Subject: Floor-standing profile projector for our inspection bays

We supply inspection equipment to small machine shops and want a vertical beam profile projector. It throws the enlarged shadow of a part onto a screen, where the inspector compares it with a chart or measures it. It must also show surface detail that casts no shadow. We expect to sell 150 a year.

Customers' charts fit a 14 inch (355.6 mm) screen. We start at 10x, settable within 0.1% against a master ball. Other lenses will follow, so the lens should change without tools.

The stage should carry 40 kg and stay at its height when let go. It needs 130 x 45 mm of measuring travel, read to 0.005 mm, and 110 mm of height adjustment for later lenses. At 10x, edges up to 35 mm above the stage must come sharp. Focusing at full load should take less than 50 N of hand force. For screw threads the stage must tilt 15 degrees each way. Angles on the screen should read to 2 minutes.

The machine stands beside machine tools, in dust and daylight. Its base may cover 800 x 600 mm; knobs and readout may overhang. Height is limited to 1.8 m and mass to 150 kg. It runs from one earthed 115 V outlet and may draw 8 A.

We aim for a works cost of 7,000 dollars, with no more than 40,000 dollars of tooling for the whole machine.

The maker is a general instrument works with machining, grinding, gear cutting, sheet metal, welding and painting. It can also call on foundries, moulders, forges, extruders, platers, heat treaters, and optical and electrical suppliers.

**Design reasoning**

**Folding a metre of light into a floor stand**

The image path comes first. At 10x the screen lies eleven focal lengths from the lens. With a bought 92 mm lens that is 11 × 92 = 1012 mm, and the work is sharp 76 mm above the barrel.

I could light the work from below and project straight upward. With the work at only 900 mm and the lens 1.1 × 92 = 101 mm above it, the screen would then be at 900 + 101 + 1012 = 2013 mm, over the 1.8 m limit. So the lamp goes on top and the beam goes down through the work and the lens into the body. One mirror, 632 mm above the floor, throws it back up to a screen sloped at 33 degrees. Tilting the mirror by half of that, 16.5 degrees, brings the central ray square to the screen.

At the mirror the image cone is about 181 mm wide, or 190 mm along the slope. A 200 mm mirror takes it, though the two lower clips cover about 3 mm of the cone's edge and must be shortened by as much. A 0.1% change in magnification is 0.01 × 92 = 0.92 mm of path, so the mirror sits on a 25 mm post that slides in a pinched bore.

**A stiff head on a light body**

Post, lens and screen must keep their places, so they share one iron casting, the top. The body below only joins it to the foot. Its wall is on average about 1640 mm round and 850 mm high: roughly 16 kg in 1.5 mm steel, but 70 kg in 7 mm iron. I estimate the whole machine at 131 kg with the sheet body, so a cast one would pass 150 kg. The shell is laser cut, rolled and welded, with only single curves and flanges welded inside.

Foot, top, mirror hanger, sliding clamp and stage platform are sand cast iron. The illuminator, lamp cover and handwheel are sand cast aluminium. Dies can't be spread over 150 sets within the tooling sum. Sand casting asks for about 1.5 degrees of draft, even walls and 2.5 mm of stock on machined faces.

**Focusing without changing the scale**

Moving the lens would be lighter work than moving the stage. But following an edge through 35 mm would change the magnification by 35/92 = 0.38, or 3.8%. The stage must move.

A dovetail column would guide it well, but needs long flat ways. I take a round C45 post, 88 mm across, turned and ground, with a key milled along its back. An iron clamp 122 mm high slides on it. Four bronze pads take up the play in the bore, and two more bear on the key's flanks so the stage can't swing.

I design for 45 kg, 440 N. At the front of the Y travel it acts 161 mm ahead of the lift screw, which carries the weight, and so bends the post with 71 Nm. Over about 50 mm from the two M10 post screws to the front of the seat, that is 1.4 kN shared by the pair, before the stage's own weight. Even in class 8.8 an M10 has a proof load of about 34 kN, so the pair carries this easily.

A 16 mm screw of 2 mm pitch lifts the clamp through a bronze nut. Its lead angle is about 2.5 degrees, a slope of 0.04 against a friction of about 0.1 for oiled bronze on steel, so friction holds the load. The nut floats fore and aft until it has settled on the screw, then a set screw locks it. Mitre gears bring the drive out to a handwheel at the right front. With the handle at 53 mm, one turn is 333 mm of hand travel for 2 mm of lift. That would need only 2.6 N for the load without friction; with friction and the stage's weight I estimate 36 N.

Pins in the post stop the clamp after 127 mm. At the lower stop the saddle is 1 mm above the lens. The glass top is 34 mm above the saddle's underside, so the highest sharp edge is 76 − 34 − 1 = 41 mm above the glass.

**A stage that tilts, slides and counts**

The platform turns on a shoulder screw against the clamp's face, 10 mm above the glass, so work near that height hardly shifts as it tilts. A 56 mm relief keeps the grip away from the pivot. Tightened to 20 Nm, the M10 thread pulls about 10 kN. At a friction of 0.1 and a mean radius of 45 mm this holds 45 Nm. The load at the end of X makes 440 × 0.076 = 33 Nm, and the plates' own weight brings it to about 38 Nm.

Saddle and table are 12 mm iron plates, ground on both faces. They roll on caged 5 mm balls between hardened O1 steel gibs. Three gibs of each slide are pinned, and screws in the plate's edge preload the fourth.

A 1 mm pitch screw drives Y directly. Over the 152 mm of X it would need 152 turns, so there the screw feeds only 8 mm each way, and the feed rod unclamps for quick moves. A drum on that screw would lose count, so bought glass scales read both slides to 0.002 mm on a counter.

**Turning a 14 inch screen**

One bearing round the screen would be large and dear. The aluminium ring runs instead between six small 626 bearings in three housings. Each housing swivels on its bolt to set the play. A 14 tooth pinion drives 261 teeth on the rim. The ring has half-degree ticks, and a vernier of 30 divisions reads one minute. The glass lies on cork, centred by four nylon-tipped screws and held by three spring clips.

**Light on the surface**

Two 500 W bulbs with the rest of the machine would draw about 1200/115 = 10.4 A. One bulb therefore feeds two condensers, and two small mirrors on sprung ball joints aim the beams up at the work. A 60 mm fan should move about 11 l/s: 500/(0.011 × 1.2 × 1005) = 38 K above the room. A 90 °C cut-out puts the bulb out if the fan stalls. Both figures need a test.

**Putting it together**

Foot and shell are joined first and wired. On the bench the top receives the lift screw in its bracket, the post, the hanger with the mirror, the clamp, the focus shaft and the readout arm, and then goes on the shell. The bottom plate, with the transformer on it, closes the foot. Brushes, screen, illuminator, lens, stage, lamphouse and counter follow. Last, the earth is tested and the magnification set.

**Against the brief**

- Screen: met, 355.6 mm glass. 10x within 0.1%: to be tested with the master ball.
- Lens change without tools: met, two knurled screws.
- 40 kg: designed for 45 kg with the stage locked level, but for only 20 kg when tilted, so 40 kg is missed there until the joint gets a second clamping screw or the buyer, who is still to be asked, settles for 20 kg; the tilt joint's grip, 45 Nm against 21 Nm, is to be tested. The glass sags an estimated 0.9 mm under 45 kg and is bent with 440 × 194/4/425 = 50 N/mm², which its supplier must confirm, so heavy work is measured on the table. Holding height: met by the lead angle.
- Travel: met with the stage level, 152 x 51 mm. Reading: met, 0.002 mm steps; accuracy to be tested.
- Height adjustment: met, 127 mm, though 10x uses only the lowest 41 mm. Edges 35 mm up: met, 41 mm.
- Hand force: 36 N estimated, to be tested.
- Tilt: missed in part. The joint allows 20 degrees each way, but that is free only for edges up to 21 mm above the glass; for higher ones the Y bracket can meet the vernier. With its left end down the table meets the illuminator, and X then ends between about −65 and −15 mm instead of −99. No stop guards this. The illuminator must move clear of the table and the Y bracket clear of the vernier, both at 15 degrees with a 35 mm edge in focus, and the saddle, which then meets the lens over part of the Y travel, needs relief underneath; places and depth have to be worked out.
- Angles: the vernier reads 1 minute, but 2 minutes are only 0.11 mm at the rim, so the ring's run-out and engraving are to be tested. Surface detail: lit by the second lamp; to be tested.
- Dust and daylight: missed in part. The shell is black inside. The ring turns 8 mm clear of the top, and three nylon brushes on the top close that gap, their drag to be tested. Slits of 1 mm stay open at the three roller housings and need seals. The top must be blacked inside too, the ball ways and the open Y scale need covers, and the screen needs a hood.
- Base: missed by 5 mm in width. Foot, mat and lugs cover 682 x 596 mm, but the illuminator, which may not overhang, makes the width 307 + 298 = 605 mm with the head of its earth screw and must move in by at least 5 mm. Height: met, 1600 mm. Mass: 131 kg estimated, to be weighed.
- Supply: met, 700/115 = 6.1 A from a single outlet. The readout has its own cord and plug, which would take a second one, so the shell has an earthed outlet for it on the right. This lies behind the power switch and the profile lamp's 2 A fuse, which then carries (160 + 15)/115 = 1.5 A. Earthing: wires reach the shell, switch plate, bottom plate, both outlets and illuminator, and screws join the rest; to be tested.
- Cost and tooling: not costed; both sums must be worked out before release. Sand castings, the round post, small bearings and the short X screw serve them.

Weak spots still to be mended: the mirror mount's bent tab must be true to half a degree, as there are no fine screws; it needs them. The iris lever has 40 degrees, about half of what the iris needs, so lever and slot must be longer. The ring's teeth lie open and need a cover. The body has no service door; the shell needs one beside the mirror's pinch screw.

**Against tipping, burns and a slipping stage**

Loose on a foot 520 mm wide, the machine would tip under a sideways push of about 200 N on the lamphouse. So the foot has four cast lugs for M10 floor anchors, which aren't in the parts list yet and must be packed with it; 520 + 2 × 38 = 596 mm fits the base. A push of 500 N at 1.5 m makes 750 Nm, of which the weight holds about 300 Nm. The other 450 Nm pull on two anchors, 540 mm from the foot's far edge, with 0.83 kN. Each lug, 50 mm wide and 12 mm thick, is bent with 0.42 kN × 20 mm = 8.4 Nm, or 7 N/mm², which iron carries easily, as even a weak grade breaks only at about 150. But an anchor tightened to 20 Nm pulls about 10 kN by itself. Over a gap this would bend the lug with 200 Nm, or 167 N/mm², and could crack it, so shims must first fill any gap between lug and floor. Until the anchors are tight, the machine can still tip.

The lamp cover runs hot without a fan. A slotted steel guard therefore stands 10 mm off its sides and 14 mm above its cap, on a spacer under the cover's screw. The guard's own heat is to be tested.

The tilt is clamped by one screw, and 45/38 = 1.2 alone would be too thin a margin. A second shoulder screw therefore locks the platform level. It passes through the platform into the clamp 34 mm from the pivot, in holes reamed together at assembly. Even without the grip, 38 Nm would load its 8 mm shoulder with only 1.1 kN, or 22 N/mm². It comes out before the stage is tilted.

Then the grip alone holds, so the handbook allows 20 kg on the tilted stage, with its centre at most 50 mm above the glass. At 15 degrees and the end of X this acts 84 mm from the pivot: 196 × 0.084 = 16 Nm, and with the plates 21 Nm, less than half of 45 Nm. While the angle is being set, the screw is loose and only the hand holds the stage, so it must be empty then.

The clearances that the tilt still needs are not in the model that follows yet. They hold up its release.

design.py (build123d, millimetres) builds the pieces and their assembly, and ends with product, the parts list, where each made piece names the folder of its shop programs. Part 1 of 4:

FILE: design.py
"""Vertical beam optical comparator with a 14 inch screen, measuring stage, surface illuminator and readout."""
from collections import Counter
from math import acos, atan, cos, degrees, radians, sin, sqrt, tan

from build123d import *


X, Y, Z = Vector(1, 0, 0), Vector(0, 1, 0), Vector(0, 0, 1)
UP, CUT, KEEP = (Align.CENTER, Align.CENTER, Align.MIN), Mode.SUBTRACT, Mode.INTERSECT
STOCK, DRAFT = 2.5, 1.5  # machining stock and draft of the sand castings
FINE = 1  # pitch of the fine threads
RUN, BUSHED, UNDER = 0.04, 0.09, 0.02  # off a shaft that runs, off one whose bush closes in as it is pressed, off a dowel's hole in steel
PRESSED = {4: 4.03, 6: 6.03, 16: 16.05, 24: 24.06, 46: 46.08}  # the shaft for each pressed bore
CLEAR = {3: 3.4, 4: 4.5, 5: 5.5, 6: 6.6, 8: 9, 10: 11}  # holes for metric screws


def around(r, angles, z=0):
    return [Vector(r * cos(radians(a)), r * sin(radians(a)), z) for a in angles]


def grid(xs, ys, zs):
    return [Vector(x, y, z) for x in xs for y in ys for z in zs]


def both(size, middle=0):
    return middle - size, middle + size


def at(point, out):
    """The place of a screw or pin whose z points along out."""
    return Plane(point, z_dir=out).location


# Body
FOOT_W, FOOT_L, FOOT_H, FOOT_WALL, FOOT_EDGE = 520, 680, 108, 7, 20
LUG_X, LUG_Y, LUG_H, LUG_HOLE_X = 298, (-300, -10), 12, 280  # for floor anchors M10
BODY_R, BACK_Y, FRONT_Y, LEAN, FRONT_L = 220, 15, -5, 16, 850
SEAT_Z, SEAT_R, DECK_Z = 110, 236, 1100
SEAM_Z, SHEET, FLANGE_T, FLANGE_W, FLANGE_BEND, FOOT_FLANGE_T = 975, 1.5, 4, 22, 5, 6  # seam and inner flanges
NOSE_R, MAT_W, MAT_T, MAT_BACK, MAT_CUT_R, MAT_CUT_Y, MAT_WRAP = 170, 474, 3, -122, 234, -8, 68
NOSE_Y = BACK_Y + FOOT_W / 2 - FOOT_L + sqrt(NOSE_R**2 - (NOSE_R - FOOT_H) ** 2)
HATCH_R, HATCH_Z, BOTTOM_R, BOTTOM_T = 165, 96, 187, 2
FOOT_SCREWS = around(200, range(0, 360, 60), HATCH_Z)
BOTTOM_SCREWS, BOTTOM_EARTH = around(177, range(45, 360, 90)), Vector(90, 0)
FRONT_AXIS = Location((0, FRONT_Y, SEAT_Z), (LEAN, 0, 0))
RIM = FRONT_AXIS * Pos(0, 0, FRONT_L)
KINK_Y = RIM.position.Y + (SEAM_Z - RIM.position.Z) / tan(radians(LEAN))
RIM_R = BODY_R - SHEET - FLANGE_W / 2
TOP_SCREWS = [Pos(0, BACK_Y, SEAM_Z) * Pos(p) for p in around(RIM_R, (40, 140))]
TOP_SCREWS += [RIM * Pos(p) for p in grid(both(RIM_R), [30], [0]) + around(RIM_R, (240, 300))]
TOP_FRONT_Y, TOP_WALL, TOP_EDGE, PAD_Z = -230, 7, 16, 1080

# Screen and protractor; z = 0 is the ring's face
SLOPE, SCREEN_Y, SCREEN_Z, SCREEN_D, SCREEN_T = 33, -265, 1040, 355.6, 6
SCREEN = Location((0, SCREEN_Y, SCREEN_Z), (SLOPE, 0, 0))
RING_BORE, REBATE_R, REBATE_H, RING_R, RING_H = 174, 179.5, 6.7, 194, 14
TRACK_R, TRACK_TOP, TRACK_W = 192, -3, 6.2  # roller track
TRACK_Z = TRACK_TOP - TRACK_W / 2
RING_TEETH, PINION_TEETH, MODULE, BACKLASH = 261, 14, 1.5, 0.1
PINION_R = MODULE * (RING_TEETH + PINION_TEETH) / 2
TICK_STEP, TICK_DEPTH, TICK_ANGLE, TICK_LENGTHS = 0.5, 0.3, 60, (2.5, 3.5, 5)
CLIP_R, CLIP_T, CHART_CLIPS, CENTRING, CENTRING_Z = 184.5, 0.5, (50, 130, 220, 320), (45, 135, 225, 315), -4.6
STATIONS, SPAN, LOCK_ANGLE = (90, 210, 330), 16, -6.5
COLLAR_Z, POCKET_Z, LID_T, HOUSING_R = -22, -15, 2.5, 221
PINION_Z = POCKET_Z + 0.1, TRACK_TOP - TRACK_W
ROLLER_D, ROLLER_W, STUD_D = 19, 6, 6  # bearing 626
ROLLERS = around(TRACK_R + ROLLER_D / 2, (-12, 12))
HOUSING_BOLT = around(202, [LOCK_ANGLE])[0]  # a housing swivels on it to set the play; it lies in line with the lock, which so can't turn the housing
VERNIER = [(k - 15) * TICK_STEP * 29 / 30 for k in range(31)]  # reads one minute
RING_KNOB_SCREW_Z = 15

# Post, clamp and focus drive
POST_Y, POST_D, POST_Z, LAMP_Z, POST_BORE = 170, 88, 1112, 1440, 20
LIFT_Y, LIFT_D, LIFT_PITCH, GROOVE_FLOOR, GROOVE_W, NUT_D = 135, 16, 2, 147, 27, 26
POST_SCREWS = grid(both(26), [178], [0])
CLAMP_Z, CLAMP_H, CLAMP_R, CLAMP_FACE, NUT_Z = 1205, 122, 58, 108, 1228
FOCUS = -33, 94  # down until the saddle is 1 above the lens, which brings an edge 41 above the glass into focus
DOWEL, DOWEL_SEAT = 6, 6.02  # iron would crack round a pressed dowel, so it is set in retaining compound
FOCUS_PIN, STOP_RECESS, TILT_RELIEF = 10, (16, 20), (56, 0.5)  # the recesses as diameter and depth
FOCUS_STOPS = CLAMP_Z + FOCUS[0] - FOCUS_PIN / 2, CLAMP_Z + CLAMP_H - STOP_RECESS[1] + FOCUS[1] + FOCUS_PIN / 2
PADS = [at(p, (p.X, p.Y, 0)) for z in (15, CLAMP_H - 15) for p in around((POST_D - RUN) / 2, (225, 315), z)]
PAD_D, KEY_W, KEY_FLOOR, KEY_PAD_L, KEY_BOSS = 6.6, 24, 31, 28, 49  # a key along the post's back; two pads are set against its ground flanks, so that the stage can't swing
KEY_PADS = [at(p, (p.X, 0, 0)) for p in grid(both(KEY_W / 2), [36.5], [35])]
NUT_SCREW_Y = CLAMP_FACE + 9
SHAFT_Z, SHAFT_TURN, SHAFT_D, WHEEL_AT, WALL_AT = 1015, -45, 12, 418, 297
GEARS = Location((0, LIFT_Y, SHAFT_Z), (0, 0, SHAFT_TURN))  # the mitre gears' apex; x runs along the shaft
MITRE_TEETH, MITRE_TOE, MITRE_BACK, MITRE_PIN, GEAR_PIN = 20, 15.5, 34, 28, 4
SHELF_TOP, SHELF_T, CHEEK, BRACKET_W, BRACKET_PAD = -MITRE_BACK - 9, 22, (36, 58), 44, 48  # a thrust bearing 51101 stands on the shelf
BRACKET_SCREWS = grid((22, 72), both(12), [PAD_Z - SHAFT_Z])
BUSH_D, COLLAR_H, LIFT_FOOT, COLLAR_PIN = 16, 11, -80, 73
LIFT_THREAD = NUT_Z + FOCUS[0] - NUT_D / 2 - 6 - SHAFT_Z, LAMP_Z - 4 - SHAFT_Z
WHEEL_D, WHEEL_FACE, WHEEL_SCREW_Z, CRANK, WHEEL_POSE = 125, 7, -14, 53, 243

# Main mirror: it throws the beam square onto the screen, 1015 from the lens, which is 11 focal lengths for 10x; the work is sharp 76 above the barrel
MIRROR = Location((0, 0, SCREEN_Z + SCREEN_Y / tan(radians(SLOPE))), (SLOPE / 2, 0, 0))
MIRROR_D, MIRROR_T, FELT_T, MOUNT_T, MOUNT_ARMS, MOUNT_R = 200, 12, 2, 3, (90, 210, 330), 105.2
SPACER_L, MOUNT_Z, PIVOT_Z = 13.5, -13.7, -36  # the spacers are short enough to spring the clips and squeeze the felt
STEM_D, BOSS_Z, BOSS_W, PINCH_Y = 25, (-95, -65), 40, -26
TAB_W, TAB_L = 22, 28
HANGER_Y, HEAD_T, HEAD_W = (166, 203), 18, 76
WEB_HOLES = [Vector(0, 178, -70), (Pos(0, 0, -PAD_Z) * MIRROR * Pos(0, 60, sum(BOSS_Z) / 2)).position]  # for clamping it on the mill

# Stage
PLATFORM_Z, PLATE_T, WAY_GAP, STAGE_Y, TABLE_X = 1210, 12, 10, -5, 23
SADDLE_Z = PLATFORM_Z + WAY_GAP
TABLE_Z = SADDLE_Z + PLATE_T + WAY_GAP
PLATFORM_W, PLATFORM_T, PLATFORM_FRONT, CHEEK_Y, TILT_R = 222, 14, -77, 97, 60
TILT_Z, TILT, TILT_PIN_R = 1264, 20, 40
LEVEL_X, LEVEL_Z, LEVEL_OUT = 22, TILT_Z + 26, 28  # a shoulder screw locks the platform level; it comes out this far before the stage tilts
TILT_TICKS, POINTER_REACH = range(-TILT, TILT + 1, 2), CLAMP_FACE + 10 - CHEEK_Y
SADDLE, OPENING_D, TABLE, GLASS = (254, 150), 80, (406, 152), (203, 102, 5)
LENS_ROOM = 76, 112  # the platform's opening, long enough to tilt over the lens with the work in focus
TABLE_FRONT, SADDLE_FRONT, TAB_T = STAGE_Y - TABLE[1] / 2, STAGE_Y - SADDLE[1] / 2, 4
X_TRAVEL, X_FEED, Y_TRAVEL = (-99, 53), 8, (-29, 22)
FIELD_D, BEAM_Y, GLASS_Y = 36, -STAGE_Y - Y_TRAVEL[0], -STAGE_Y - sum(Y_TRAVEL) / 2  # the beam, its hindmost place on the stage, and its middle one
BALL_D, GIB_W, GIB_H, GIB_HOLE_Y, GIB_GRIP, RELIEF_W = 5, 17, 9.5, 10, 5.1, 1.5  # sizes from the line of the balls
X_WAY, Y_WAY, X_CAGE, Y_CAGE = 59, 110, 142, 96
TABLE_GIB = TABLE[0], (-170, -65, 65, 170), (), both(140)  # length, screws, cage pins, locating pins
SADDLE_GIB = 230, (-95, -32, 32, 95), both(X_CAGE / 2 + (X_TRAVEL[1] - X_TRAVEL[0]) / 4 + 1), both(65)
CROSS_GIB = 130, (-44, 0, 44), both(Y_CAGE / 2 + (Y_TRAVEL[1] - Y_TRAVEL[0]) / 4 + 1), both(54)  # centred under the beam and under the glass
GIB_PIN, GIB_PIN_L, GIB_PROUD = 3.5, 16, 0.5  # three gibs of each slide are pinned; the fourth stands proud of its plate, and the heads of screws in the plate's edge preload it
X_PRELOAD, Y_PRELOAD = grid((-130, 0, 130), [TABLE[1] / 2], [4]), grid([-SADDLE[0] / 2], both(CROSS_GIB[3][1], GLASS_Y), [4])
TABLE_STOPS = grid(both(SADDLE_GIB[0] / 2 + (X_TRAVEL[1] - X_TRAVEL[0]) / 2 + DOWEL / 2), [50], [0])
LEVELLERS, GLASS_SCREWS = grid(both(97), both(47, GLASS_Y), [0]), grid(both(80), [GLASS_Y + GLASS[1] / 2], [8.5])
FIXTURE_HOLES = grid(both(175), both(30), [0])  # M6 for work holders
DOVETAIL_Y, DOVETAIL_W, DOVETAIL_H, DOVETAIL_ANGLE = -57, 12, 3.5, 60
Y_STOP_X, Y_SCALE_X = -72, 72
Y_HEAD_SCREWS = grid([Y_SCALE_X], both(11), [0])
ROD_Y, ROD_Z, ROD_D, ROD_X, BRACKET_X, BRACKET_L = -98, 1222, 10, (-108, 169), (-89, 203), 20
ROD_PIN_X, TAB_PIN_X, BRACKET_RELIEF = BRACKET_X[0] + BRACKET_L / 2 + X_FEED + 1.5, 16, 10
BLOCK_X, BLOCK_SCREWS_X, ROD_LOCK_X, X_HEAD_SCREWS = (-5, 56), (-12, 63), 9, grid((28, 48), [10], [0])
ROD_FLOAT = 0.2  # the rod's play in its clamp, which takes up what the ways leave out of line
Y_SCREW_X, Y_SCREW_Z, Y_BRACKET_SCREWS, Y_BRACKET_T = 121, 1198, (80, 94), 10
Y_NUT_Y, Y_NUT_L, Y_NUT_THREAD, Y_NUT_SCREWS, Y_NUT_T, Y_NUT_TOE = -22, 36, 16, both(10), 12, (8, 11)
X_SCREW = 6, BRACKET_X[1] - BRACKET_L / 2 - ROD_X[1] - X_FEED, 40, BRACKET_L  # thread, collar, reach, journal
Y_SCREW = 8, 6, 79, 62  # its knob stands in front of all that moves along X
FEED_PITCH = 1
X_NUT_D, X_NUT_L, X_NUT_LIP, ROD_BORE_L = 8, 12, 2, 24  # a bronze nut in the rod's end; the screw runs on into the plain bore behind it
FEED_SEAT, FEED_KNOB_L, FEED_SCREW_Z = 8, 25, 11

# Lens and lamphouse; the lamphouse's z = 0 is the top of the post
LENS_SEAT, LENS_SCREWS, MOUNT_H, LENS_D, LENS_TOP = 60, around(37, (0, 180)), 42, 50.8, 86
HOOD_Y, HOOD_R, HOOD_H, HOOD_TAPER, HOOD_WALL, HOOD_CAP, BASE_T, SPIGOT = (30, 155), 67, 127, 5, 4, 4, 8, 11
BEAM_Z, TUBE_D, LENS_BLOCK_Y, LENS_BLOCK_TOP, IRIS, LEVER_Y = 55, 54, (52, 88), 104, 20, 49
VENTS, HOOD_VENT_Y, SLEEVE_D, SLEEVE_Z = range(-16, 17, 8), (110, 165), 10, 96
GUARD_R, GUARD_GAP = HOOD_R + 10 + SHEET, 18  # keeps hands off the hot cover
IRIS_D, IRIS_SEAT, IRIS_T = 50, 50.2, 4
WINDOW_D, LEVER_SWING = 36, BEAM_Z * tan(radians(IRIS)) + 1.5 / cos(radians(IRIS))
FOLD = Location((0, 0, BEAM_Z), (45, 0, 0))
LENS_BLOCK_SCREWS, HOOD_SCREW_Y = grid(both(20), [sum(LENS_BLOCK_Y) / 2], [0]), sum(LENS_BLOCK_Y) / 2
SOCKET_Y, LAMP_FOOT_SCREWS, SOCKET_SCREWS = 156, grid(both(14), [138], [0]), both(12)

# Surface illuminator
LANTERN = Pos(-266, 45, 1020)
LANTERN_SIZE, LANTERN_WALL, LANTERN_R, LANTERN_DRAFT = (78, 180, 170), 5, 18, 1
BULB_Y = -LANTERN.position.Y
LANTERN_BACK = Location((0, LANTERN_SIZE[1] / 2, 0), (LANTERN_DRAFT - 90, 0, 180))  # on the walls, y is up
LANTERN_SIDE = Pos(-LANTERN_SIZE[0] / 2, 0, 0) * Rot(0, 0, -90) * Rot(90 - LANTERN_DRAFT, 0, 0)
MOTOR_SCREWS, GLAND_AT, SWITCH_AT, EARTH_AT = grid(both(12), [70], [0]), (0, 18, 0), (-58, 17, 0), (-30, 40, 0)
FLOOR_SCREWS, FLOOR_EARTH, FLOOR_SEAM = grid(both(32), [BULB_Y], [0]) + grid(both(27), [78], [0]), Vector(0, -76), -15
BAFFLE_W, BAFFLE_L, BAFFLE_H, BAFFLE_TAB, GROMMET_Z, CUT_OUT_AT = 67, 100, 86, (40, 24), 11, 35
FAN, FAN_L, FAN_BORE, FAN_H, FAN_SCREWS = 60, 38, 57, 49, grid(both(25), both(25), [0])  # the standard 60 frame
FAN_TAGS, CUT_OUT_TAGS = grid(both(12), [-FAN / 2], [FAN_L - 6]), grid(both(5), [0], [-12])
GRILLE, GRILLE_Z, SLOT_W = [9 * k - 22.5 for k in range(6)], (93, 150), 6
LAMP_PILLARS, LAMP_PILLAR, SOCKET_H, LIGHT_CENTRE = grid([0], both(13), [0]), 60, 20, 36.5  # the filament is level with the condensers
SHROUD_W, SHROUD_Y, SHROUD_H, SHROUD_WINDOW = 47, (-22, 22), 100.5, 22
FRAME_X, FRAME_R, FRAME_T, SNOUT_X, SNOUT_W, SNOUT_H = -225, 66, 14, -173, 74, 56
CONDENSER_Z, CONDENSER_D, CONDENSER_AT, SNOUT_SCREWS, SNOUT_SCREW_Z = 38, 24, 73, both(16), 10
FRAME_SCREWS, RELAYS = grid([-120], both(55), [0]), grid([0], both(55), [0])
BEAMS = [at((LANTERN.position.X, 0, CONDENSER_Z), (-LANTERN.position.X, p.Y, 0)) for p in RELAYS]  # from the filament to each relay mirror
SOCKET_TOP, SOCKET_NECK, JOINT_D, RELAY_SLOPE, RELAY_AIM, PLUG_TOP = 21.5, 6.5, 8, 54, 36, 7
JOINT_Z = SOCKET_TOP - sqrt(JOINT_D**2 - SOCKET_NECK**2) / 2
HOLDER_Z, HOLDER_H, PAD_T, SPRING_D, SPRING_WIRE = 6.5, 12, 2, 7.5, 0.9  # the relay mirrors are level with the condensers
SPRING_L = JOINT_Z - JOINT_D / 2 - PAD_T - PLUG_TOP

# Readout and its arm
ARM = Pos(222, -15, 1004)
ARM_D, ARM_FLANGE, ARM_CORNER, ARM_BEND, ARM_BEND_R, ARM_REACH, SWIVEL_AT = 25, 6, 108, 15, 75, 220, 199
ARM_SCREWS = grid([0], both(23), both(15))
ARM_END = Pos(ARM_CORNER, 0, 0) * Rot(0, 0, -ARM_BEND)
SWIVEL_POSE, SWIVEL_TURN, STALK_D, GROOVE_D, STALK_FLAT = -32, 45, 12, 10.6, 1  # the stalk's foot, with a groove and a flat
SWIVEL = ARM * ARM_END * Pos(SWIVEL_AT, 0, ARM_D / 2) * Rot(0, 0, SWIVEL_POSE)
SWIVEL_PIN = Vector(SWIVEL_AT + STALK_D / 2 * cos(acos(2 * STALK_FLAT / STALK_D) - radians(SWIVEL_TURN)) + 1.5, 0, -8.5)  # the flat's corners meet it
SPOT_FACE, SPOT_D = SWIVEL_PIN + Y * 7, 6  # behind the arm, where the pin's drill starts
STALK_H, KNUCKLE, HINGE_Z, YOKE_TOP, YOKE_T, YOKE_SCREWS = 23, (42, 30, 56), 42, 93, 3, grid(both(12), [0], [0])
RIB_W, RIB_TOP, READOUT_TILT, YOKE_PIN, YOKE_STOP = 10, 63, 15, 4, 12
YOKE_PIN_Z = HINGE_Z + (YOKE_STOP - YOKE_PIN) / 4 / sin(radians(READOUT_TILT / 2))  # a pin in wide holes ends the tilt
READOUT = 310, 200, 145
KEYS = [(x, z) for x in (-2, 24) for z in (96, 122)] + [(-106 + 26 * k, 37) for k in range(6)]
KEYS += [(x, 37 + 19.5 * k) for x in (49, 88, 107.5, 127) for k in range(4)]

# Electrics on the shell's flat sides; on each, y is up and z points out
LEFT = Pos(-BODY_R, 0, 0) * Rot(0, 0, -90) * Rot(90, 0, 0)
RIGHT = Pos(BODY_R, 0, 0) * Rot(0, 0, 90) * Rot(90, 0, 0)
OUTLET_AT, OUTLET_D, LABEL_AT = Vector(10, 878), 35, Vector(60, 873)
OUTLET_SCREWS = [OUTLET_AT + (0, y) for y in both(30)]
READOUT_AT = Vector(-10, 700)  # the readout's outlet, on the right
READOUT_SCREWS = [READOUT_AT + (0, y) for y in both(30)]
PLUG_PINS = [Vector(-6.35, 3), Vector(6.35, 3), Vector(0, -9)]  # neutral, live, earth
BULB_PINS = (-4.76, 3.2), (4.76, 2.3)  # GY9.5: place and diameter
PANEL_AT, PANEL, PANEL_WINDOW = Vector(-95, 850), (140, 100), (112, 72)
PANEL_SCREWS = grid(both(63), both(43), [0])
DIMMER_AT, PANEL_EARTH, POWER_AT, FUSES_AT = Vector(-25, 0), Vector(2, -28), Vector(30, 20), [Vector(17, -15), Vector(43, -15)]
CORD_AT, CORD_HOLE, GROUND_AT = Vector(-25, 400), 16.3, Vector(-25, 460)
TRANSFORMER_SCREWS, TRANSFORMER_TAGS = grid(both(35), both(42), [0]), grid(both(15), both(31), [68])
THROW = 24  # of a toggle
NECK = 12  # the M12 x 1 neck of each panel unit; below: wall, diameter, length, half pitch of the tags
POWER, FUSE, RHEOSTAT, LAMP_SWITCH = (SHEET, 18, 16, 5), (SHEET, 16, 32, 4), (SHEET, 56, 35, 15), (LANTERN_WALL, 18, 16, 5)


# Features that many pieces share
def block(x, y, z, mode=Mode.ADD):
    with Locations((min(x), min(y), min(z))):
        Box(*(abs(b - a) for a, b in (x, y, z)), align=Align.MIN, mode=mode)


def boss(base, r, height, top=None):
    """A round boss standing on base; a cone if it has a top radius."""
    with Locations(base):
        Cone(r, top, height, align=UP) if top else Cylinder(r, height, align=UP)


def holes(mouths, way, d, depth):
    with Locations(*(at(mouth, way) for mouth in mouths)):
        Cylinder(d / 2, depth, align=UP, mode=CUT)


def revolved(*outline):
    with BuildPart() as piece:
        with BuildSketch(Plane.XZ):
            Polygon(*outline, align=None)
        revolve(axis=Axis.Z)
    return piece.part

def turned(start, *steps, bores=(), edge=0.3):
    """A stepped round along z: steps are (diameter, end), bores (diameter, from, to); both ends are chamfered."""
    outline, z = [], start
    for d, end in steps:
        outline, z = outline + [(d / 2, z), (d / 2, end)], end
    first, last = outline[0][0], outline[-1][0]
    with BuildPart() as piece:
        add(revolved((0, start), (first - edge, start), (first, start + edge), *outline[1:-1], (last, z - edge), (last - edge, z), (0, z)))
        for d, low, high in bores:
            holes([(0, 0, low)], Z, d, high - low)
    return piece.part


def ring(outside, inside, height, z=0):
    return revolved((inside / 2, z), (outside / 2, z), (outside / 2, z + height), (inside / 2, z + height))


def plate(size, thickness, corner, *drilled):
    """A rounded rectangle on z = 0 with groups of (points, diameter) holes."""
    with BuildPart() as piece:
        with BuildSketch():
            RectangleRounded(*size, corner)
        extrude(amount=thickness)
        for points, d in drilled:
            holes(points, Z, d, thickness)
    return piece.part


def drafted(x, y, z, corner=4, taper=DRAFT):
    """A cast block that is x by y at z[0] and narrows toward z[1]."""
    with BuildPart() as piece:
        with BuildSketch(Plane.XY.offset(z[0])), Locations((sum(x) / 2, sum(y) / 2)):
            RectangleRounded(x[1] - x[0], y[1] - y[0], corner)
        extrude(amount=abs(z[1] - z[0]), dir=Z if z[1] > z[0] else -Z, taper=taper)
    return piece.part


def oblong(y, r, z, taper=0):
    """Two rounds of radius r at y[0] and y[1], joined by straight sides."""
    with BuildPart() as piece:
        with BuildSketch(Plane.XY.offset(z[0])), Locations((0, sum(y) / 2)):
            SlotCenterToCenter(y[1] - y[0], 2 * r, rotation=90)
        extrude(amount=z[1] - z[0], taper=taper)
    return piece.part


def across(outline, half, taper=0, corner=0):
    """An outline of (y, z) points, extruded to both sides of x = 0."""
    with BuildPart() as piece:
        with BuildSketch(Plane.YZ) as side:
            Polygon(*outline, align=None)
            if corner:
                fillet(side.vertices(), corner)
        extrude(amount=half, taper=taper)
        mirror(about=Plane.YZ)
    return piece.part


def sector(r, z, half):
    """Part of a ring, half degrees to each side of x."""
    with BuildPart() as piece:
        with BuildSketch(Plane.XZ.rotated((0, 0, -half))), Locations((r[0], z[0])):
            Rectangle(r[1] - r[0], z[1] - z[0], align=Align.MIN)
        revolve(axis=Axis.Z, revolution_arc=2 * half)
    return piece.part

def tick(start, end):
    """An engraved V along x, in a face at z = 0."""
    half = TICK_DEPTH * tan(radians(TICK_ANGLE / 2))
    return Pos((start + end) / 2, 0, 0) * across([(0, -TICK_DEPTH), (2 * half, TICK_DEPTH), (-2 * half, TICK_DEPTH)], (end - start) / 2)


def spur(teeth, z):
    """An involute gear of 20 degrees."""
    pitch = MODULE * teeth / 2
    base, root, tip = pitch * cos(radians(20)), pitch - 1.25 * MODULE, pitch + MODULE
    roll = lambda r: (t := sqrt(max(r * r / base**2 - 1, 0))) - atan(t)
    half = lambda r: 90 / teeth + degrees(roll(pitch) - roll(r) - BACKLASH / 2 / pitch)
    radii = (root, tip) if teeth > 100 else (root, base, (base + pitch) / 2, pitch, (pitch + tip) / 2, tip)
    flank = [(r, -half(r)) for r in radii] + [(r, half(r)) for r in reversed(radii)]
    with BuildPart() as gear:
        with BuildSketch(Plane.XY.offset(z[0])):
            Polygon(*(around(r, [a + 360 * k / teeth])[0] for k in range(teeth) for r, a in flank), align=None)
        extrude(amount=z[1] - z[0])
    return gear.part


# Body
def foot_form(inset):
    with BuildPart() as form:
        add(oblong((-FOOT_L, BACK_Y), FOOT_W / 2 + 30 * tan(radians(DRAFT)) - inset, (-30, 2 * FOOT_H), DRAFT))
        with BuildSketch(Plane.YZ), Locations((NOSE_Y, FOOT_H - NOSE_R)):
            Circle(NOSE_R - inset)
            Rectangle(FOOT_L, NOSE_R - inset, align=Align.MIN)
        extrude(amount=FOOT_W, both=True, mode=KEEP)
        upper = form.faces().filter_by(lambda f: f.normal_at().Z > 0.3)
        fillet(upper.edges().filter_by(lambda e: e.center().Z > 0 and (abs(e.center().X) > 100 or e.center().Y > 100)), FOOT_EDGE - inset)
    return form.part


def cast_foot():
    with BuildPart() as foot:
        add(foot_form(0))
        for y in LUG_Y:
            add(drafted(both(LUG_X), both(25, y), (-STOCK, LUG_H), 10))
        add(foot_form(FOOT_WALL), mode=CUT)
        boss((0, 0, FOOT_H - 1), SEAT_R, SEAT_Z + STOCK - FOOT_H + 1, SEAT_R - 1)
        boss((0, 0, HATCH_Z - STOCK), BODY_R - 8, 10, BODY_R - 2)
        add(Pos(0, 0, HATCH_Z - 5) * Cone(HATCH_R + 1, HATCH_R, 25, align=UP, mode=Mode.PRIVATE), mode=CUT)
        split(bisect_by=Plane.XY.offset(-STOCK))
    return foot.part


def make_foot():
    with BuildPart() as foot:
        add(cast_foot())
        split(bisect_by=Plane.XY)
        split(bisect_by=Plane.XY.offset(SEAT_Z), keep=Keep.BOTTOM)
        holes([(0, 0, HATCH_Z)], -Z, 2 * BODY_R, 5)
        holes(FOOT_SCREWS, Z, CLEAR[6], 20)
        holes(grid(both(LUG_HOLE_X), LUG_Y, [0]), Z, CLEAR[10], 20)
        holes([p + Z * HATCH_Z for p in BOTTOM_SCREWS], Z, 5, 20)
    return foot.part


def make_mat():
    with BuildPart() as mat:
        with BuildSketch(Plane.YZ), Locations((NOSE_Y, FOOT_H - NOSE_R)):
            Rectangle(MAT_BACK - NOSE_Y, NOSE_R + MAT_T, align=Align.MIN)
            Rectangle(MAT_BACK - NOSE_Y, NOSE_R, align=Align.MIN, mode=CUT)
        extrude(amount=MAT_W / 2, both=True)
        revolve(mat.faces().sort_by(Axis.Y)[0], Axis((0, NOSE_Y, FOOT_H - NOSE_R), X), MAT_WRAP)
        holes([(0, MAT_CUT_Y, 0)], Z, 2 * MAT_CUT_R, 2 * FOOT_H)
    return mat.part


def hull(inner, outer):
    """The body's wall: an upright half round at the back, flat sides, and a leaning half round in front."""
    back = Pos(0, BACK_Y, 0) * Rot(0, 0, 90) * sector((inner, outer), (SEAT_Z, SEAM_Z), 90)
    front = FRONT_AXIS * Rot(0, 0, -90) * sector((inner, outer), (0, FRONT_L), 90)
    side = across([(BACK_Y, SEAT_Z), (BACK_Y, SEAM_Z), (KINK_Y, SEAM_Z), tuple(RIM.position)[1:], (FRONT_Y, SEAT_Z)], (outer - inner) / 2)
    with BuildPart() as wall:
        add([back, front])
        with Locations(*grid(both((inner + outer) / 2), [0], [0])):
            add(side)
    return wall.part


def make_shell():
    with BuildPart() as shell:
        add(hull(BODY_R - SHEET, BODY_R))
        split(bisect_by=Plane.XY.offset(SEAT_Z + 0.5))
        with Locations(LEFT):
            holes([OUTLET_AT], -Z, OUTLET_D, SHEET)
            holes(OUTLET_SCREWS, -Z, CLEAR[3], SHEET)
        with Locations(RIGHT):
            add(Pos(PANEL_AT - Z * SHEET) * plate(PANEL_WINDOW, SHEET, 5), mode=CUT)
            holes([PANEL_AT + p for p in PANEL_SCREWS], -Z, CLEAR[3], SHEET)
            holes([CORD_AT], -Z, CORD_HOLE, SHEET)
            holes([GROUND_AT], -Z, CLEAR[4], SHEET)
            holes([READOUT_AT], -Z, OUTLET_D, SHEET)
            holes(READOUT_SCREWS, -Z, CLEAR[3], SHEET)
    return shell.part


def make_foot_flange():
    r = BODY_R - SHEET
    with BuildPart() as flange:
        with BuildSketch():
            with BuildLine():
                CenterArc((0, BACK_Y), r, 0, 180)
                EllipticalCenterArc((0, FRONT_Y), r, r / cos(radians(LEAN)), start_angle=180, arc_size=180)
                for x in both(r):
                    Line((x, BACK_Y), (x, FRONT_Y))
            make_face()
            Circle(BOTTOM_R, mode=CUT)
        extrude(amount=FOOT_FLANGE_T)
        holes([(p.X, p.Y) for p in FOOT_SCREWS], Z, 6, FOOT_FLANGE_T)
    return flange.part


def under_seam(drop):
    """All that lies more than drop below the shell's rim."""
    far = (RIM * Pos(0, -300, 0)).position
    return Pos(0, 0, -drop) * across([(300, SEAM_Z), (KINK_Y, SEAM_Z), (far.Y, far.Z), (far.Y, 0), (300, 0)], 300)


def make_top_flange():
    with BuildPart() as flange:
        add(hull(BODY_R - SHEET - FLANGE_W, BODY_R - SHEET))
        for drop, mode in (0, KEEP), (FLANGE_T, CUT):
            with BuildSketch(Plane.YZ) as side:
                kink, far = KINK_Y + drop * tan(radians(LEAN / 2)), (RIM * Pos(0, -300, -drop)).position
                Polygon((300, SEAM_Z - drop), (kink, SEAM_Z - drop), (far.Y, far.Z), (far.Y, 0), (300, 0), align=None)
                fillet(side.vertices().sort_by_distance((kink, SEAM_Z, 0))[0], FLANGE_BEND + FLANGE_T - drop)
            extrude(amount=300, both=True, mode=mode)
        with Locations(*TOP_SCREWS):
            holes([(0, 0, 0)], -Z, CLEAR[6], FLANGE_T)
    return flange.part


def make_bottom_plate():
    with BuildPart() as bottom:
        Cylinder(BOTTOM_R, BOTTOM_T, align=UP)
        holes(BOTTOM_SCREWS, Z, CLEAR[5], BOTTOM_T)
        holes([*TRANSFORMER_SCREWS, BOTTOM_EARTH], Z, CLEAR[4], BOTTOM_T)
    return bottom.part


def top_form(side, deck, slope):
    """The top's outside, or its inside when the three wall thicknesses are given."""
    with BuildPart() as form:
        add(oblong((TOP_FRONT_Y, BACK_Y), BODY_R + 200 * tan(radians(1)) - side, (SEAM_Z - 200, DECK_Z - 2 - deck), 1))
        split(bisect_by=Plane(SCREEN).offset(COLLAR_Z + STOCK - slope), keep=Keep.BOTTOM)
        fillet(form.edges().filter_by(Axis.X).sort_by(Axis.Z)[-1], 40 - deck)
        upper = form.faces().filter_by(lambda f: f.normal_at().Z > 0.3).edges()
        fillet(upper.filter_by(lambda e: not (e.geom_type == GeomType.LINE and abs(e.center().X) < 1)), TOP_EDGE - side)
    return form.part


def cast_top():
    with BuildPart() as room:
        add(top_form(TOP_WALL, 10, 14))
        for place in TOP_SCREWS:
            add(Pos(place.position - Z * 15) * Cone(11, 16, 190, align=UP, mode=Mode.PRIVATE), mode=CUT)
        for place, r, low in (GEARS * Pos(WALL_AT - 9, 0, 0), 20, SHAFT_Z - 20), (GEARS * Pos(BRACKET_PAD, 0, 0), 44, PAD_Z - STOCK):
            add(Pos(place.position.X, place.position.Y, low) * Cone(r, r + 3, 110, align=UP, mode=Mode.PRIVATE), mode=CUT)
        add(drafted(both(HEAD_W / 2 + 3), (HANGER_Y[0] - 16, HANGER_Y[1] + 3), (DECK_Z, PAD_Z - STOCK)), mode=CUT)
    with BuildPart() as hump:  # carries the screen's upper edge
        boss((0, -326, DECK_Z - 12), 257, 60, 254)
        split(bisect_by=Plane.XZ.offset(145), keep=Keep.BOTTOM)
        split(bisect_by=Plane(SCREEN).offset(COLLAR_Z + STOCK), keep=Keep.BOTTOM)
    with BuildPart() as top:
        add([top_form(0, 0, 0), hump.part])
        boss((0, POST_Y, PAD_Z), 55, POST_Z + STOCK - PAD_Z, 49)
        add(drafted((-196, FRAME_R + 3), both(FRAME_R + 2), (DECK_Z - 5, DECK_Z + STOCK), 10))
        add(drafted((BODY_R - 15, ARM.position.X + STOCK + 1.5), both(36, ARM.position.Y), (SEAM_Z - 10, ARM.position.Z + 28)))
        add(room.part, mode=CUT)
        for z, grow in (SEAM_Z - 100, 0), (DECK_Z + 60, 7):  # the opening behind the screen
            with BuildSketch(Plane.XY.offset(z)), Locations((0, -247)):
                Ellipse(173 + grow, 149 + grow)
        loft(mode=CUT)
        add(under_seam(STOCK), mode=CUT)
    return top.part


def make_top():
    with BuildPart() as top:
        add(cast_top())
        add(under_seam(0), mode=CUT)
        split(bisect_by=Plane(SCREEN).offset(COLLAR_Z), keep=Keep.BOTTOM)
        block((-200, 100), both(FRAME_R + 3), (DECK_Z, DECK_Z + 5), CUT)
        block(both(60), both(60, POST_Y), (POST_Z, POST_Z + 5), CUT)
        block(both(HEAD_W / 2 + 5), (HANGER_Y[0] - 18, HANGER_Y[1] + 5), (PAD_Z - 5, PAD_Z), CUT)
        block((ARM.position.X, 250), both(40, ARM.position.Y), (SEAM_Z, DECK_Z), CUT)
        holes([(0, 0, DECK_Z)], -Z, LENS_SEAT, 20)
        holes([p + Z * DECK_Z for p in LENS_SCREWS], -Z, 4, 20)
        holes([p + Z * DECK_Z for p in FRAME_SCREWS], -Z, 6, 20)
        holes([p + Z * PAD_Z for p in POST_SCREWS], Z, CLEAR[10], 40)
        holes([(0, LIFT_Y, POST_Z)], -Z, 20, 40)
        holes([(0, POST_Y - 7, POST_Z)], -Z, 14, 40)  # lamp wires
        holes([ARM.position + p for p in ARM_SCREWS], -X, 6, 14)
        with Locations(GEARS):
            holes([(BRACKET_PAD, 0, PAD_Z - SHAFT_Z)], -Z, 96, 5)
            holes(BRACKET_SCREWS, Z, 6, 14)
            add(at(X * WALL_AT, X) * revolved((0, -6.6), (12.5, 0.9), (12.5, 40), (0, 40)), mode=CUT)  # a drill's cone round the bush
            holes([(WALL_AT, 0, 0)], -X, BUSH_D, 36)
        with Locations(*TOP_SCREWS):
            holes([(0, 0, 0)], Z, 6, 16)
        with Locations(*(SCREEN * Rot(0, 0, a) for a in STATIONS)):
            holes([HOUSING_BOLT + Z * COLLAR_Z], -Z, 5, 12)
    return top.part


def make_switch_plate():
    return plate(PANEL, SHEET, 4, (PANEL_SCREWS, CLEAR[3]), ([PANEL_EARTH], CLEAR[4]), ([DIMMER_AT, POWER_AT, *FUSES_AT], NECK + 0.3))


def make_fuse_label():
    return plate((40, 28), 0.5, 2)


def make_nameplate():
    return plate((86, 48), 0.5, 2)


# Post, clamp and focus drive
def blank_post():
    return turned(0, (POST_D - RUN, LAMP_Z - POST_Z), bores=[(POST_BORE, 0, LAMP_Z - POST_Z)], edge=0.6)


def make_post():
    length = LAMP_Z - POST_Z
    with BuildPart() as post:
        add(blank_post())
        block(both(GROOVE_W / 2), (-POST_D, GROOVE_FLOOR - POST_Y), (0, length), CUT)
        for side in -1, 1:
            block((side * KEY_W / 2, side * POST_D), (KEY_FLOOR, POST_D), (0, length), CUT)
        holes([p - Y * POST_Y for p in POST_SCREWS], Z, 10, 28)
        holes([p + (0, -POST_Y, length) for p in POST_SCREWS], -Z, 8, 20)
        holes([(0, POST_D / 2, z - POST_Z) for z in FOCUS_STOPS], -Y, FOCUS_PIN - UNDER, 17)
    return post.part


def cast_sliding_clamp():
    face = CLAMP_FACE - POST_Y - STOCK - 1
    with BuildPart() as clamp:
        boss((0, 0, -10), CLAMP_R, CLAMP_H + 20)
        block(both(32), (face, 0), (-10, CLAMP_H + 10))
        fillet(clamp.edges().filter_by(Axis.Z).filter_by(lambda e: face < e.center().Y < -1), 6)
        add(across([(face, -STOCK - 1), (70, -STOCK - 1), (70, CLAMP_H + STOCK + 1), (face, CLAMP_H + STOCK + 1)], 60, DRAFT), mode=KEEP)
        for place in KEY_PADS:
            boss(place, 10, KEY_BOSS - KEY_W / 2, 9)
    return clamp.part


def make_sliding_clamp():
    face = CLAMP_FACE - POST_Y
    with BuildPart() as clamp:
        add(cast_sliding_clamp())
        block(both(70), (face, 70), (0, CLAMP_H), KEEP)
        holes([(0, 0, 0)], Z, POST_D, CLAMP_H)
        holes([(0, face, NUT_Z - CLAMP_Z)], Y, NUT_D, 25)
        holes([(0, face, TILT_Z - CLAMP_Z)], Y, 10, 25)
        holes([(0, face, TILT_Z - CLAMP_Z)], Y, *TILT_RELIEF)  # so that the platform is gripped far from its pivot
        holes([(0, face, TILT_Z + TILT_PIN_R - CLAMP_Z)], Y, DOWEL_SEAT, 12)
        holes([(LEVEL_X, face, LEVEL_Z - CLAMP_Z)], Y, 8, 5)
        holes([(LEVEL_X, face, LEVEL_Z - CLAMP_Z)], Y, 6, 17)
        holes([(0, POST_D / 2, CLAMP_H)], -Z, *STOP_RECESS)
        holes([(0, face + 9, CLAMP_H)], -Z, 3, 9)
        holes([(0, NUT_SCREW_Y - POST_Y, 0)], Z, 6, NUT_Z - CLAMP_Z)
        with Locations(*PADS):
            holes([(0, 0, -2)], Z, 8, 20)
        with Locations(*KEY_PADS):
            holes([(0, 0, 0)], Z, 8, KEY_BOSS)
    return clamp.part


def make_clamp_pad():
    return turned(0, (PAD_D, 6))


def make_key_pad():
    return turned(0, (PAD_D, KEY_PAD_L))


def blank_lift_nut():
    return turned(LIFT_Y - GROOVE_FLOOR + 0.5, (NUT_D - RUN, LIFT_Y - CLAMP_FACE - 0.5), edge=0.6)


def make_lift_nut():  # its z points from the groove to the clamp's face; it settles in line with the screw, and is then locked
    with BuildPart() as nut:
        add(blank_lift_nut())
        holes([(-NUT_D, 0, 0)], X, LIFT_D, 2 * NUT_D)
    return nut.part


def blank_lift_screw():
    journal, seat, r, top = (SHAFT_D - BUSHED) / 2, (SHAFT_D - 0.01) / 2, LIFT_D / 2, LIFT_THREAD[1]
    return revolved((0, LIFT_FOOT), (journal - 1, LIFT_FOOT), (journal, LIFT_FOOT + 1), (journal, SHELF_TOP + 0.5), (seat, SHELF_TOP + 2), (seat, -MITRE_TOE),
                    (r, -MITRE_TOE), (r, top - 1), (r - 1, top), (0, top))


def make_lift_screw():
    with BuildPart() as screw:
        add(blank_lift_screw())
        holes(grid([-10], [0], (-MITRE_PIN, -COLLAR_PIN)), X, GEAR_PIN, 20)
    return screw.part


def make_gear_bracket():
    top, low = PAD_Z - SHAFT_Z, SHELF_TOP - SHELF_T
    with BuildPart() as bracket:
        with BuildSketch(Plane.XZ) as side:
            Polygon((-17, low), (CHEEK[1], low), (CHEEK[1], top - 12), (84, top - 12), (84, top), (14, top), (14, top - 12), (CHEEK[0], top - 12), (CHEEK[0], SHELF_TOP), (-17, SHELF_TOP), align=None)
            fillet([side.vertices().sort_by_distance(p)[0] for p in ((CHEEK[0], SHELF_TOP), (CHEEK[0], top - 12), (CHEEK[1], top - 12))], 8.5)
        extrude(amount=BRACKET_W / 2, both=True)
        holes([(0, 0, low)], Z, BUSH_D, SHELF_T)
        holes([(CHEEK[0], 0, 0)], X, BUSH_D, CHEEK[1] - CHEEK[0])
        holes(BRACKET_SCREWS, -Z, CLEAR[6], 12)
    return bracket.part


def make_bush():
    return turned(0, (PRESSED[BUSH_D], CHEEK[1] - CHEEK[0]), (22, CHEEK[1] - MITRE_BACK), bores=[(SHAFT_D, 0, 30)])


def make_collar():
    with BuildPart() as collar:
        add(turned(0, (15.5, 1), (24, COLLAR_H), bores=[(SHAFT_D, 0, COLLAR_H)]))
        holes([(0, 0, 6)], X, 5, 15)
    return collar.part


def make_thrust_collar():  # keeps the lift screw down
    with BuildPart() as collar:
        add(turned(-COLLAR_H / 2, (24, COLLAR_H / 2), bores=[(SHAFT_D, *both(COLLAR_H))]))
        holes([(-15, 0, 0)], X, GEAR_PIN, 30)
    return collar.part


def make_focus_shaft():
    with BuildPart() as shaft:
        boss((0, 0, 16), (SHAFT_D - BUSHED) / 2, WHEEL_AT + WHEEL_FACE - 17)
        holes([(-10, 0, MITRE_PIN)], X, GEAR_PIN, 20)
        block((SHAFT_D / 2 - 1, 10), both(10), both(6, WHEEL_AT + WHEEL_SCREW_Z), CUT)
    return shaft.part


def cast_handwheel():
    r, face = WHEEL_D / 2, WHEEL_FACE + STOCK
    with BuildPart() as wheel:
        with BuildSketch(Plane.XZ) as section:
            Polygon((0, -22), (14, -22), (16, -3.5), (r - 20, -3.5), (r - 16, -9), (r - 0.5, -9), (r, 0), (r - 0.5, face), (r - 17, face), (r - 20, 3.5), (17, 3.5), (15, face), (0, face), align=None)
            fillet(section.vertices().filter_by(lambda v: v.X > r - 1 and v.Y), 6)
            fillet(section.vertices().filter_by(lambda v: abs(v.Y) == 3.5 and v.X < r - 10), 4)
        revolve(axis=Axis.Z)
    return wheel.part


def make_handwheel():
    with BuildPart() as wheel:
        add(cast_handwheel())
        split(bisect_by=Plane.XY.offset(WHEEL_FACE), keep=Keep.BOTTOM)
        holes([(0, 0, WHEEL_FACE)], -Z, SHAFT_D, 30)
        holes([(CRANK, 0, WHEEL_FACE)], -Z, 6, 20)
        holes([(0, 0, WHEEL_SCREW_Z)], X, 6, 20)
    return wheel.part


def make_handle():
    with BuildPart() as handle:
        add(revolved((4, 0), (6.5, 0), (6.5, 6), (9, 22), (9, 38.8), (8, 39.8), (4, 39.8)))
    return handle.part

def make_pointer():  # the index of the tilt scale
    reach = POINTER_REACH
    with BuildPart() as pointer:
        with BuildSketch(Plane.YZ) as side:
            Polygon((5, 0), (5, 1), (-reach - 1, 1), (-reach - 1, -14), (-reach, -14), (-reach, 0), align=None)
            fillet(side.vertices().sort_by_distance((-reach - 1, 1))[0], 2)
            fillet(side.vertices().sort_by_distance((-reach + 0.2, -0.2))[0], 1)
        extrude(amount=5, both=True)
        with BuildSketch(Plane.XZ):
            Polygon((-5, 2), (-5, -8), (-0.5, -14), (0.5, -14), (5, -8), (5, 2), align=None)
        extrude(amount=30, both=True, mode=KEEP)
        holes([(0, 0, 0)], Z, CLEAR[3], 1)
    return pointer.part


# Main mirror
def on_mirror(y, z):
    """A point of the mirror's frame as (y, z) of the hanger."""
    return tuple((Pos(0, 0, -PAD_Z) * MIRROR * Pos(0, y, z)).position)[1:]


def cast_hanger():
    (front, back), (low, high) = HANGER_Y, BOSS_Z
    knee = on_mirror(188, low)
    with BuildPart() as hanger:
        add(across([(front, 0), (front, knee[1] + 90), on_mirror(115, high), on_mirror(0, high - 4), on_mirror(0, low + 4), knee, (back + 3, knee[1]), (back + 3, 0)], 6, DRAFT))
        add(across([(front - 1, STOCK + 1), (front - 1, -HEAD_T - STOCK - 1), (back + 1, -HEAD_T - STOCK - 1), (back + 1, STOCK + 1)], HEAD_W / 2, DRAFT, 3))
        add(across([on_mirror(-42, low), on_mirror(24, low), on_mirror(24, high + STOCK), on_mirror(-42, high + STOCK)], BOSS_W / 2, DRAFT, 4))
        rib = across([(back - 9, -5), (back - 9, knee[1] + 10), (back, knee[1] + 10), (back, -5)], HEAD_W / 2 - 2, DRAFT)
        add(rib & Pos(0, back, 0) * Rot(0, 0, 90) * across([(-HEAD_W / 2, 0), (-12, knee[1]), (12, knee[1]), (HEAD_W / 2, 0)], 20))
    return hanger.part

def make_hanger():
    with BuildPart() as hanger:
        add(cast_hanger())
        split(bisect_by=Plane.XY, keep=Keep.BOTTOM)
        with Locations(*grid(both(HEAD_W / 2), [0], [0])):
            add(across([(150, -HEAD_T), (150, -40), (HANGER_Y[1] - 11, -40), (HANGER_Y[1] - 11, -HEAD_T)], HEAD_W / 2 - 16, corner=5.5), mode=CUT)
        holes(POST_SCREWS, -Z, CLEAR[10], 25)
        holes([p - X * 10 for p in WEB_HOLES], X, 7, 20)
        with Locations(Pos(0, 0, -PAD_Z) * MIRROR):
            block(both(30), (-50, 26), (BOSS_Z[1], 0), CUT)
            holes([(0, 0, 0)], -Z, STEM_D, 110)
            block(both(1), (-50, 0), (-110, 0), CUT)
            holes([(BOSS_W / 2, PINCH_Y, sum(BOSS_Z) / 2)], -X, 8, BOSS_W)
            holes([(BOSS_W / 2, PINCH_Y, sum(BOSS_Z) / 2)], -X, CLEAR[8], BOSS_W / 2)
    return hanger.part


def blank_mirror_post():
    return turned(BOSS_Z[0] - 15, (STEM_D - 0.02, PIVOT_Z + 10), edge=0.6)


def make_mirror_post():
    with BuildPart() as post:
        add(blank_mirror_post())
        block((0, 20), both(20), (PIVOT_Z - 14, 0), CUT)
        holes([(0, 0, PIVOT_Z)], -X, 8, 20)
    return post.part


def make_mirror_mount():
    with BuildPart() as mount:
        with BuildSketch(Plane.XY.offset(MOUNT_Z)) as outline:
            Polygon(*(p + q for a, p in zip(MOUNT_ARMS, around(MOUNT_R + 9, MOUNT_ARMS)) for q in around(14, both(90, a))), align=None)
            fillet(outline.vertices(), 5)
        extrude(amount=-MOUNT_T)
        block((2 * MOUNT_T, -TAB_L - 2), both(TAB_W / 2), (MOUNT_Z, -50), CUT)
        for y in both(TAB_W / 2 + 1.5):
            block((2 * MOUNT_T + 3, -TAB_L - 2), both(1.5, y), (MOUNT_Z, -50), CUT)
        with Locations(Location((2 * MOUNT_T, 0, MOUNT_Z - 2 * MOUNT_T), (90, 0, 135))):
            add(sector((MOUNT_T, 2 * MOUNT_T), both(TAB_W / 2), 45))
        block((0, MOUNT_T), both(TAB_W / 2), (MOUNT_Z - 2 * MOUNT_T, MOUNT_Z - 2 * MOUNT_T - TAB_L))
        holes([(0, 0, PIVOT_Z)], X, CLEAR[8], MOUNT_T)
        holes(around(MOUNT_R, MOUNT_ARMS, MOUNT_Z), -Z, 3, MOUNT_T)
    return mount.part


def make_spacer():
    return turned(0, (10, SPACER_L), bores=[(CLEAR[3], 0, SPACER_L)])


def make_mirror_clip():
    return plate((20, 12), CLIP_T, 2, ([(4, 0)], CLEAR[3]))


def make_felt_pad():
    return plate((16, 16), FELT_T, 2)


# Stage
def gib(length, screws, pins, locators):
    """A V-way; the balls run along x at y = 0, and the gib sits on z = 0."""
    apex, level = BALL_D / sqrt(2), WAY_GAP / 2
    with BuildPart() as way:
        block(both(length / 2), (1, GIB_W), (0, GIB_H))
        add(across([(apex, level), (0, level + apex), (0, level - apex)], length), mode=CUT)
        block(both(length), (0, apex + 0.3), both(RELIEF_W / 2, level), CUT)  # grinding relief
        holes(grid(screws, [GIB_HOLE_Y], [0]), Z, CLEAR[4], GIB_H)
        holes(grid(screws, [GIB_HOLE_Y], [GIB_GRIP]), Z, 8, GIB_H)
        holes(grid(locators, [GIB_HOLE_Y], [0]), Z, GIB_PIN, GIB_H)
        if pins:
            holes(grid(pins, [0], [level]), Y, 2, 8)
    return way.part


def make_table_gib():
    return gib(*TABLE_GIB)


def make_saddle_gib():
    with BuildPart() as way:
        add(gib(*SADDLE_GIB))
        holes([(0, X_WAY - BEAM_Y, 0)], Z, FIELD_D, GIB_H)  # lets the whole beam by
    return way.part


def make_cross_gib():
    return gib(*CROSS_GIB)


def cast_platform():
    centre, back = TILT_Z - PLATFORM_Z, CLAMP_FACE + STOCK + 2
    with BuildPart() as flange:
        with BuildSketch(Plane.XZ.offset(-CHEEK_Y + 10)):
            with BuildLine():
                crown = CenterArc((0, centre), TILT_R, DRAFT, 180 - 2 * DRAFT)
                foot = TILT_R + (centre + 5) * tan(radians(DRAFT))
                Polyline(crown @ 1, (-foot, -5), (foot, -5), crown @ 0)
            make_face()
        extrude(amount=-30)
        add(across([(CHEEK_Y - STOCK - 1.4, -PLATFORM_T), (back, -PLATFORM_T), (back - 2.3, 116), (CHEEK_Y - 1.6, 116)], 70), mode=KEEP)
    with BuildPart() as platform:
        add([drafted(both(PLATFORM_W / 2), (PLATFORM_FRONT - STOCK, back + 0.5), (-PLATFORM_T, STOCK)), flange.part])
        fillet(platform.edges().filter_by(Axis.X).sort_by_distance((0, CHEEK_Y - 4, STOCK))[0], 3)
        with BuildSketch(Plane.XY.offset(-PLATFORM_T)):
            SlotOverall(LENS_ROOM[1], LENS_ROOM[0])
        extrude(amount=20, taper=-2 * DRAFT, mode=CUT)
    return platform.part


def make_platform():
    centre = TILT_Z - PLATFORM_Z
    with BuildPart() as platform:
        add(cast_platform())
        block(both(150), (PLATFORM_FRONT, CLAMP_FACE), both(150), KEEP)
        block(both(150), (-100, CHEEK_Y - 9), (0, 10), CUT)
        block(both(150), (0, CHEEK_Y), (centre - 34, 150), CUT)
        holes([(0, CHEEK_Y, centre)], Y, 12, 20)
        holes([(LEVEL_X, CHEEK_Y, LEVEL_Z - PLATFORM_Z)], Y, 8, 20)
        holes(grid(both(Y_WAY - GIB_HOLE_Y), CROSS_GIB[1], [0]), -Z, 4, PLATFORM_T)
        holes(grid(both(Y_WAY - GIB_HOLE_Y), CROSS_GIB[3], [0]), -Z, GIB_PIN, PLATFORM_T)
        holes(Y_HEAD_SCREWS, -Z, 3, PLATFORM_T)
        holes(grid(Y_BRACKET_SCREWS, [PLATFORM_FRONT], [-PLATFORM_T / 2]), Y, 5, 14)
        add(Pos(Y_STOP_X, STAGE_Y, 0) * oblong((Y_TRAVEL[0] + 0.2, Y_TRAVEL[1] - 0.2), DOWEL / 2 + 0.2, (-5, 0)), mode=CUT)
        with BuildSketch(Plane.XZ.offset(-CLAMP_FACE)):
            SlotArc(Edge.make_circle(TILT_PIN_R, Plane((0, centre, 0)), 90.3 - TILT, 89.7 + TILT), DOWEL + 0.4)
        extrude(amount=5, mode=CUT)
        with Locations(*(Location((0, CHEEK_Y, centre), (90, 0, 90 + a)) for a in TILT_TICKS)):
            add(tick(TILT_R - 12, TILT_R - 5), mode=CUT)
    return platform.part


def make_saddle():
    with BuildPart() as saddle:
        block((GIB_PROUD - SADDLE[0] / 2, SADDLE[0] / 2), both(SADDLE[1] / 2), (0, PLATE_T))
        holes([(0, 0, 0)], Z, OPENING_D, PLATE_T)
        holes([(0, BEAM_Y, 0)], Z, FIELD_D, PLATE_T)
        holes(grid(SADDLE_GIB[1], both(X_WAY - GIB_HOLE_Y), [0]), Z, 4, PLATE_T)
        holes(grid(both(Y_WAY + GIB_HOLE_Y), [GLASS_Y + y for y in CROSS_GIB[1]], [0]), Z, 4, PLATE_T)
        holes(grid(SADDLE_GIB[3], both(X_WAY - GIB_HOLE_Y), [0]) + grid([Y_WAY + GIB_HOLE_Y], [GLASS_Y + y for y in CROSS_GIB[3]], [0]), Z, GIB_PIN, PLATE_T)
        holes(Y_PRELOAD, X, 5, 14)
        holes([(Y_STOP_X, 0, 0)], Z, DOWEL_SEAT, PLATE_T)
        holes(grid(BLOCK_SCREWS_X, [-SADDLE[1] / 2], [PLATE_T / 2]), Y, 4, 11)
        holes(grid([SADDLE[0] / 2], [Y_NUT_Y - STAGE_Y + y for y in Y_NUT_SCREWS], [PLATE_T / 2]), -X, 5, 11)
    return saddle.part
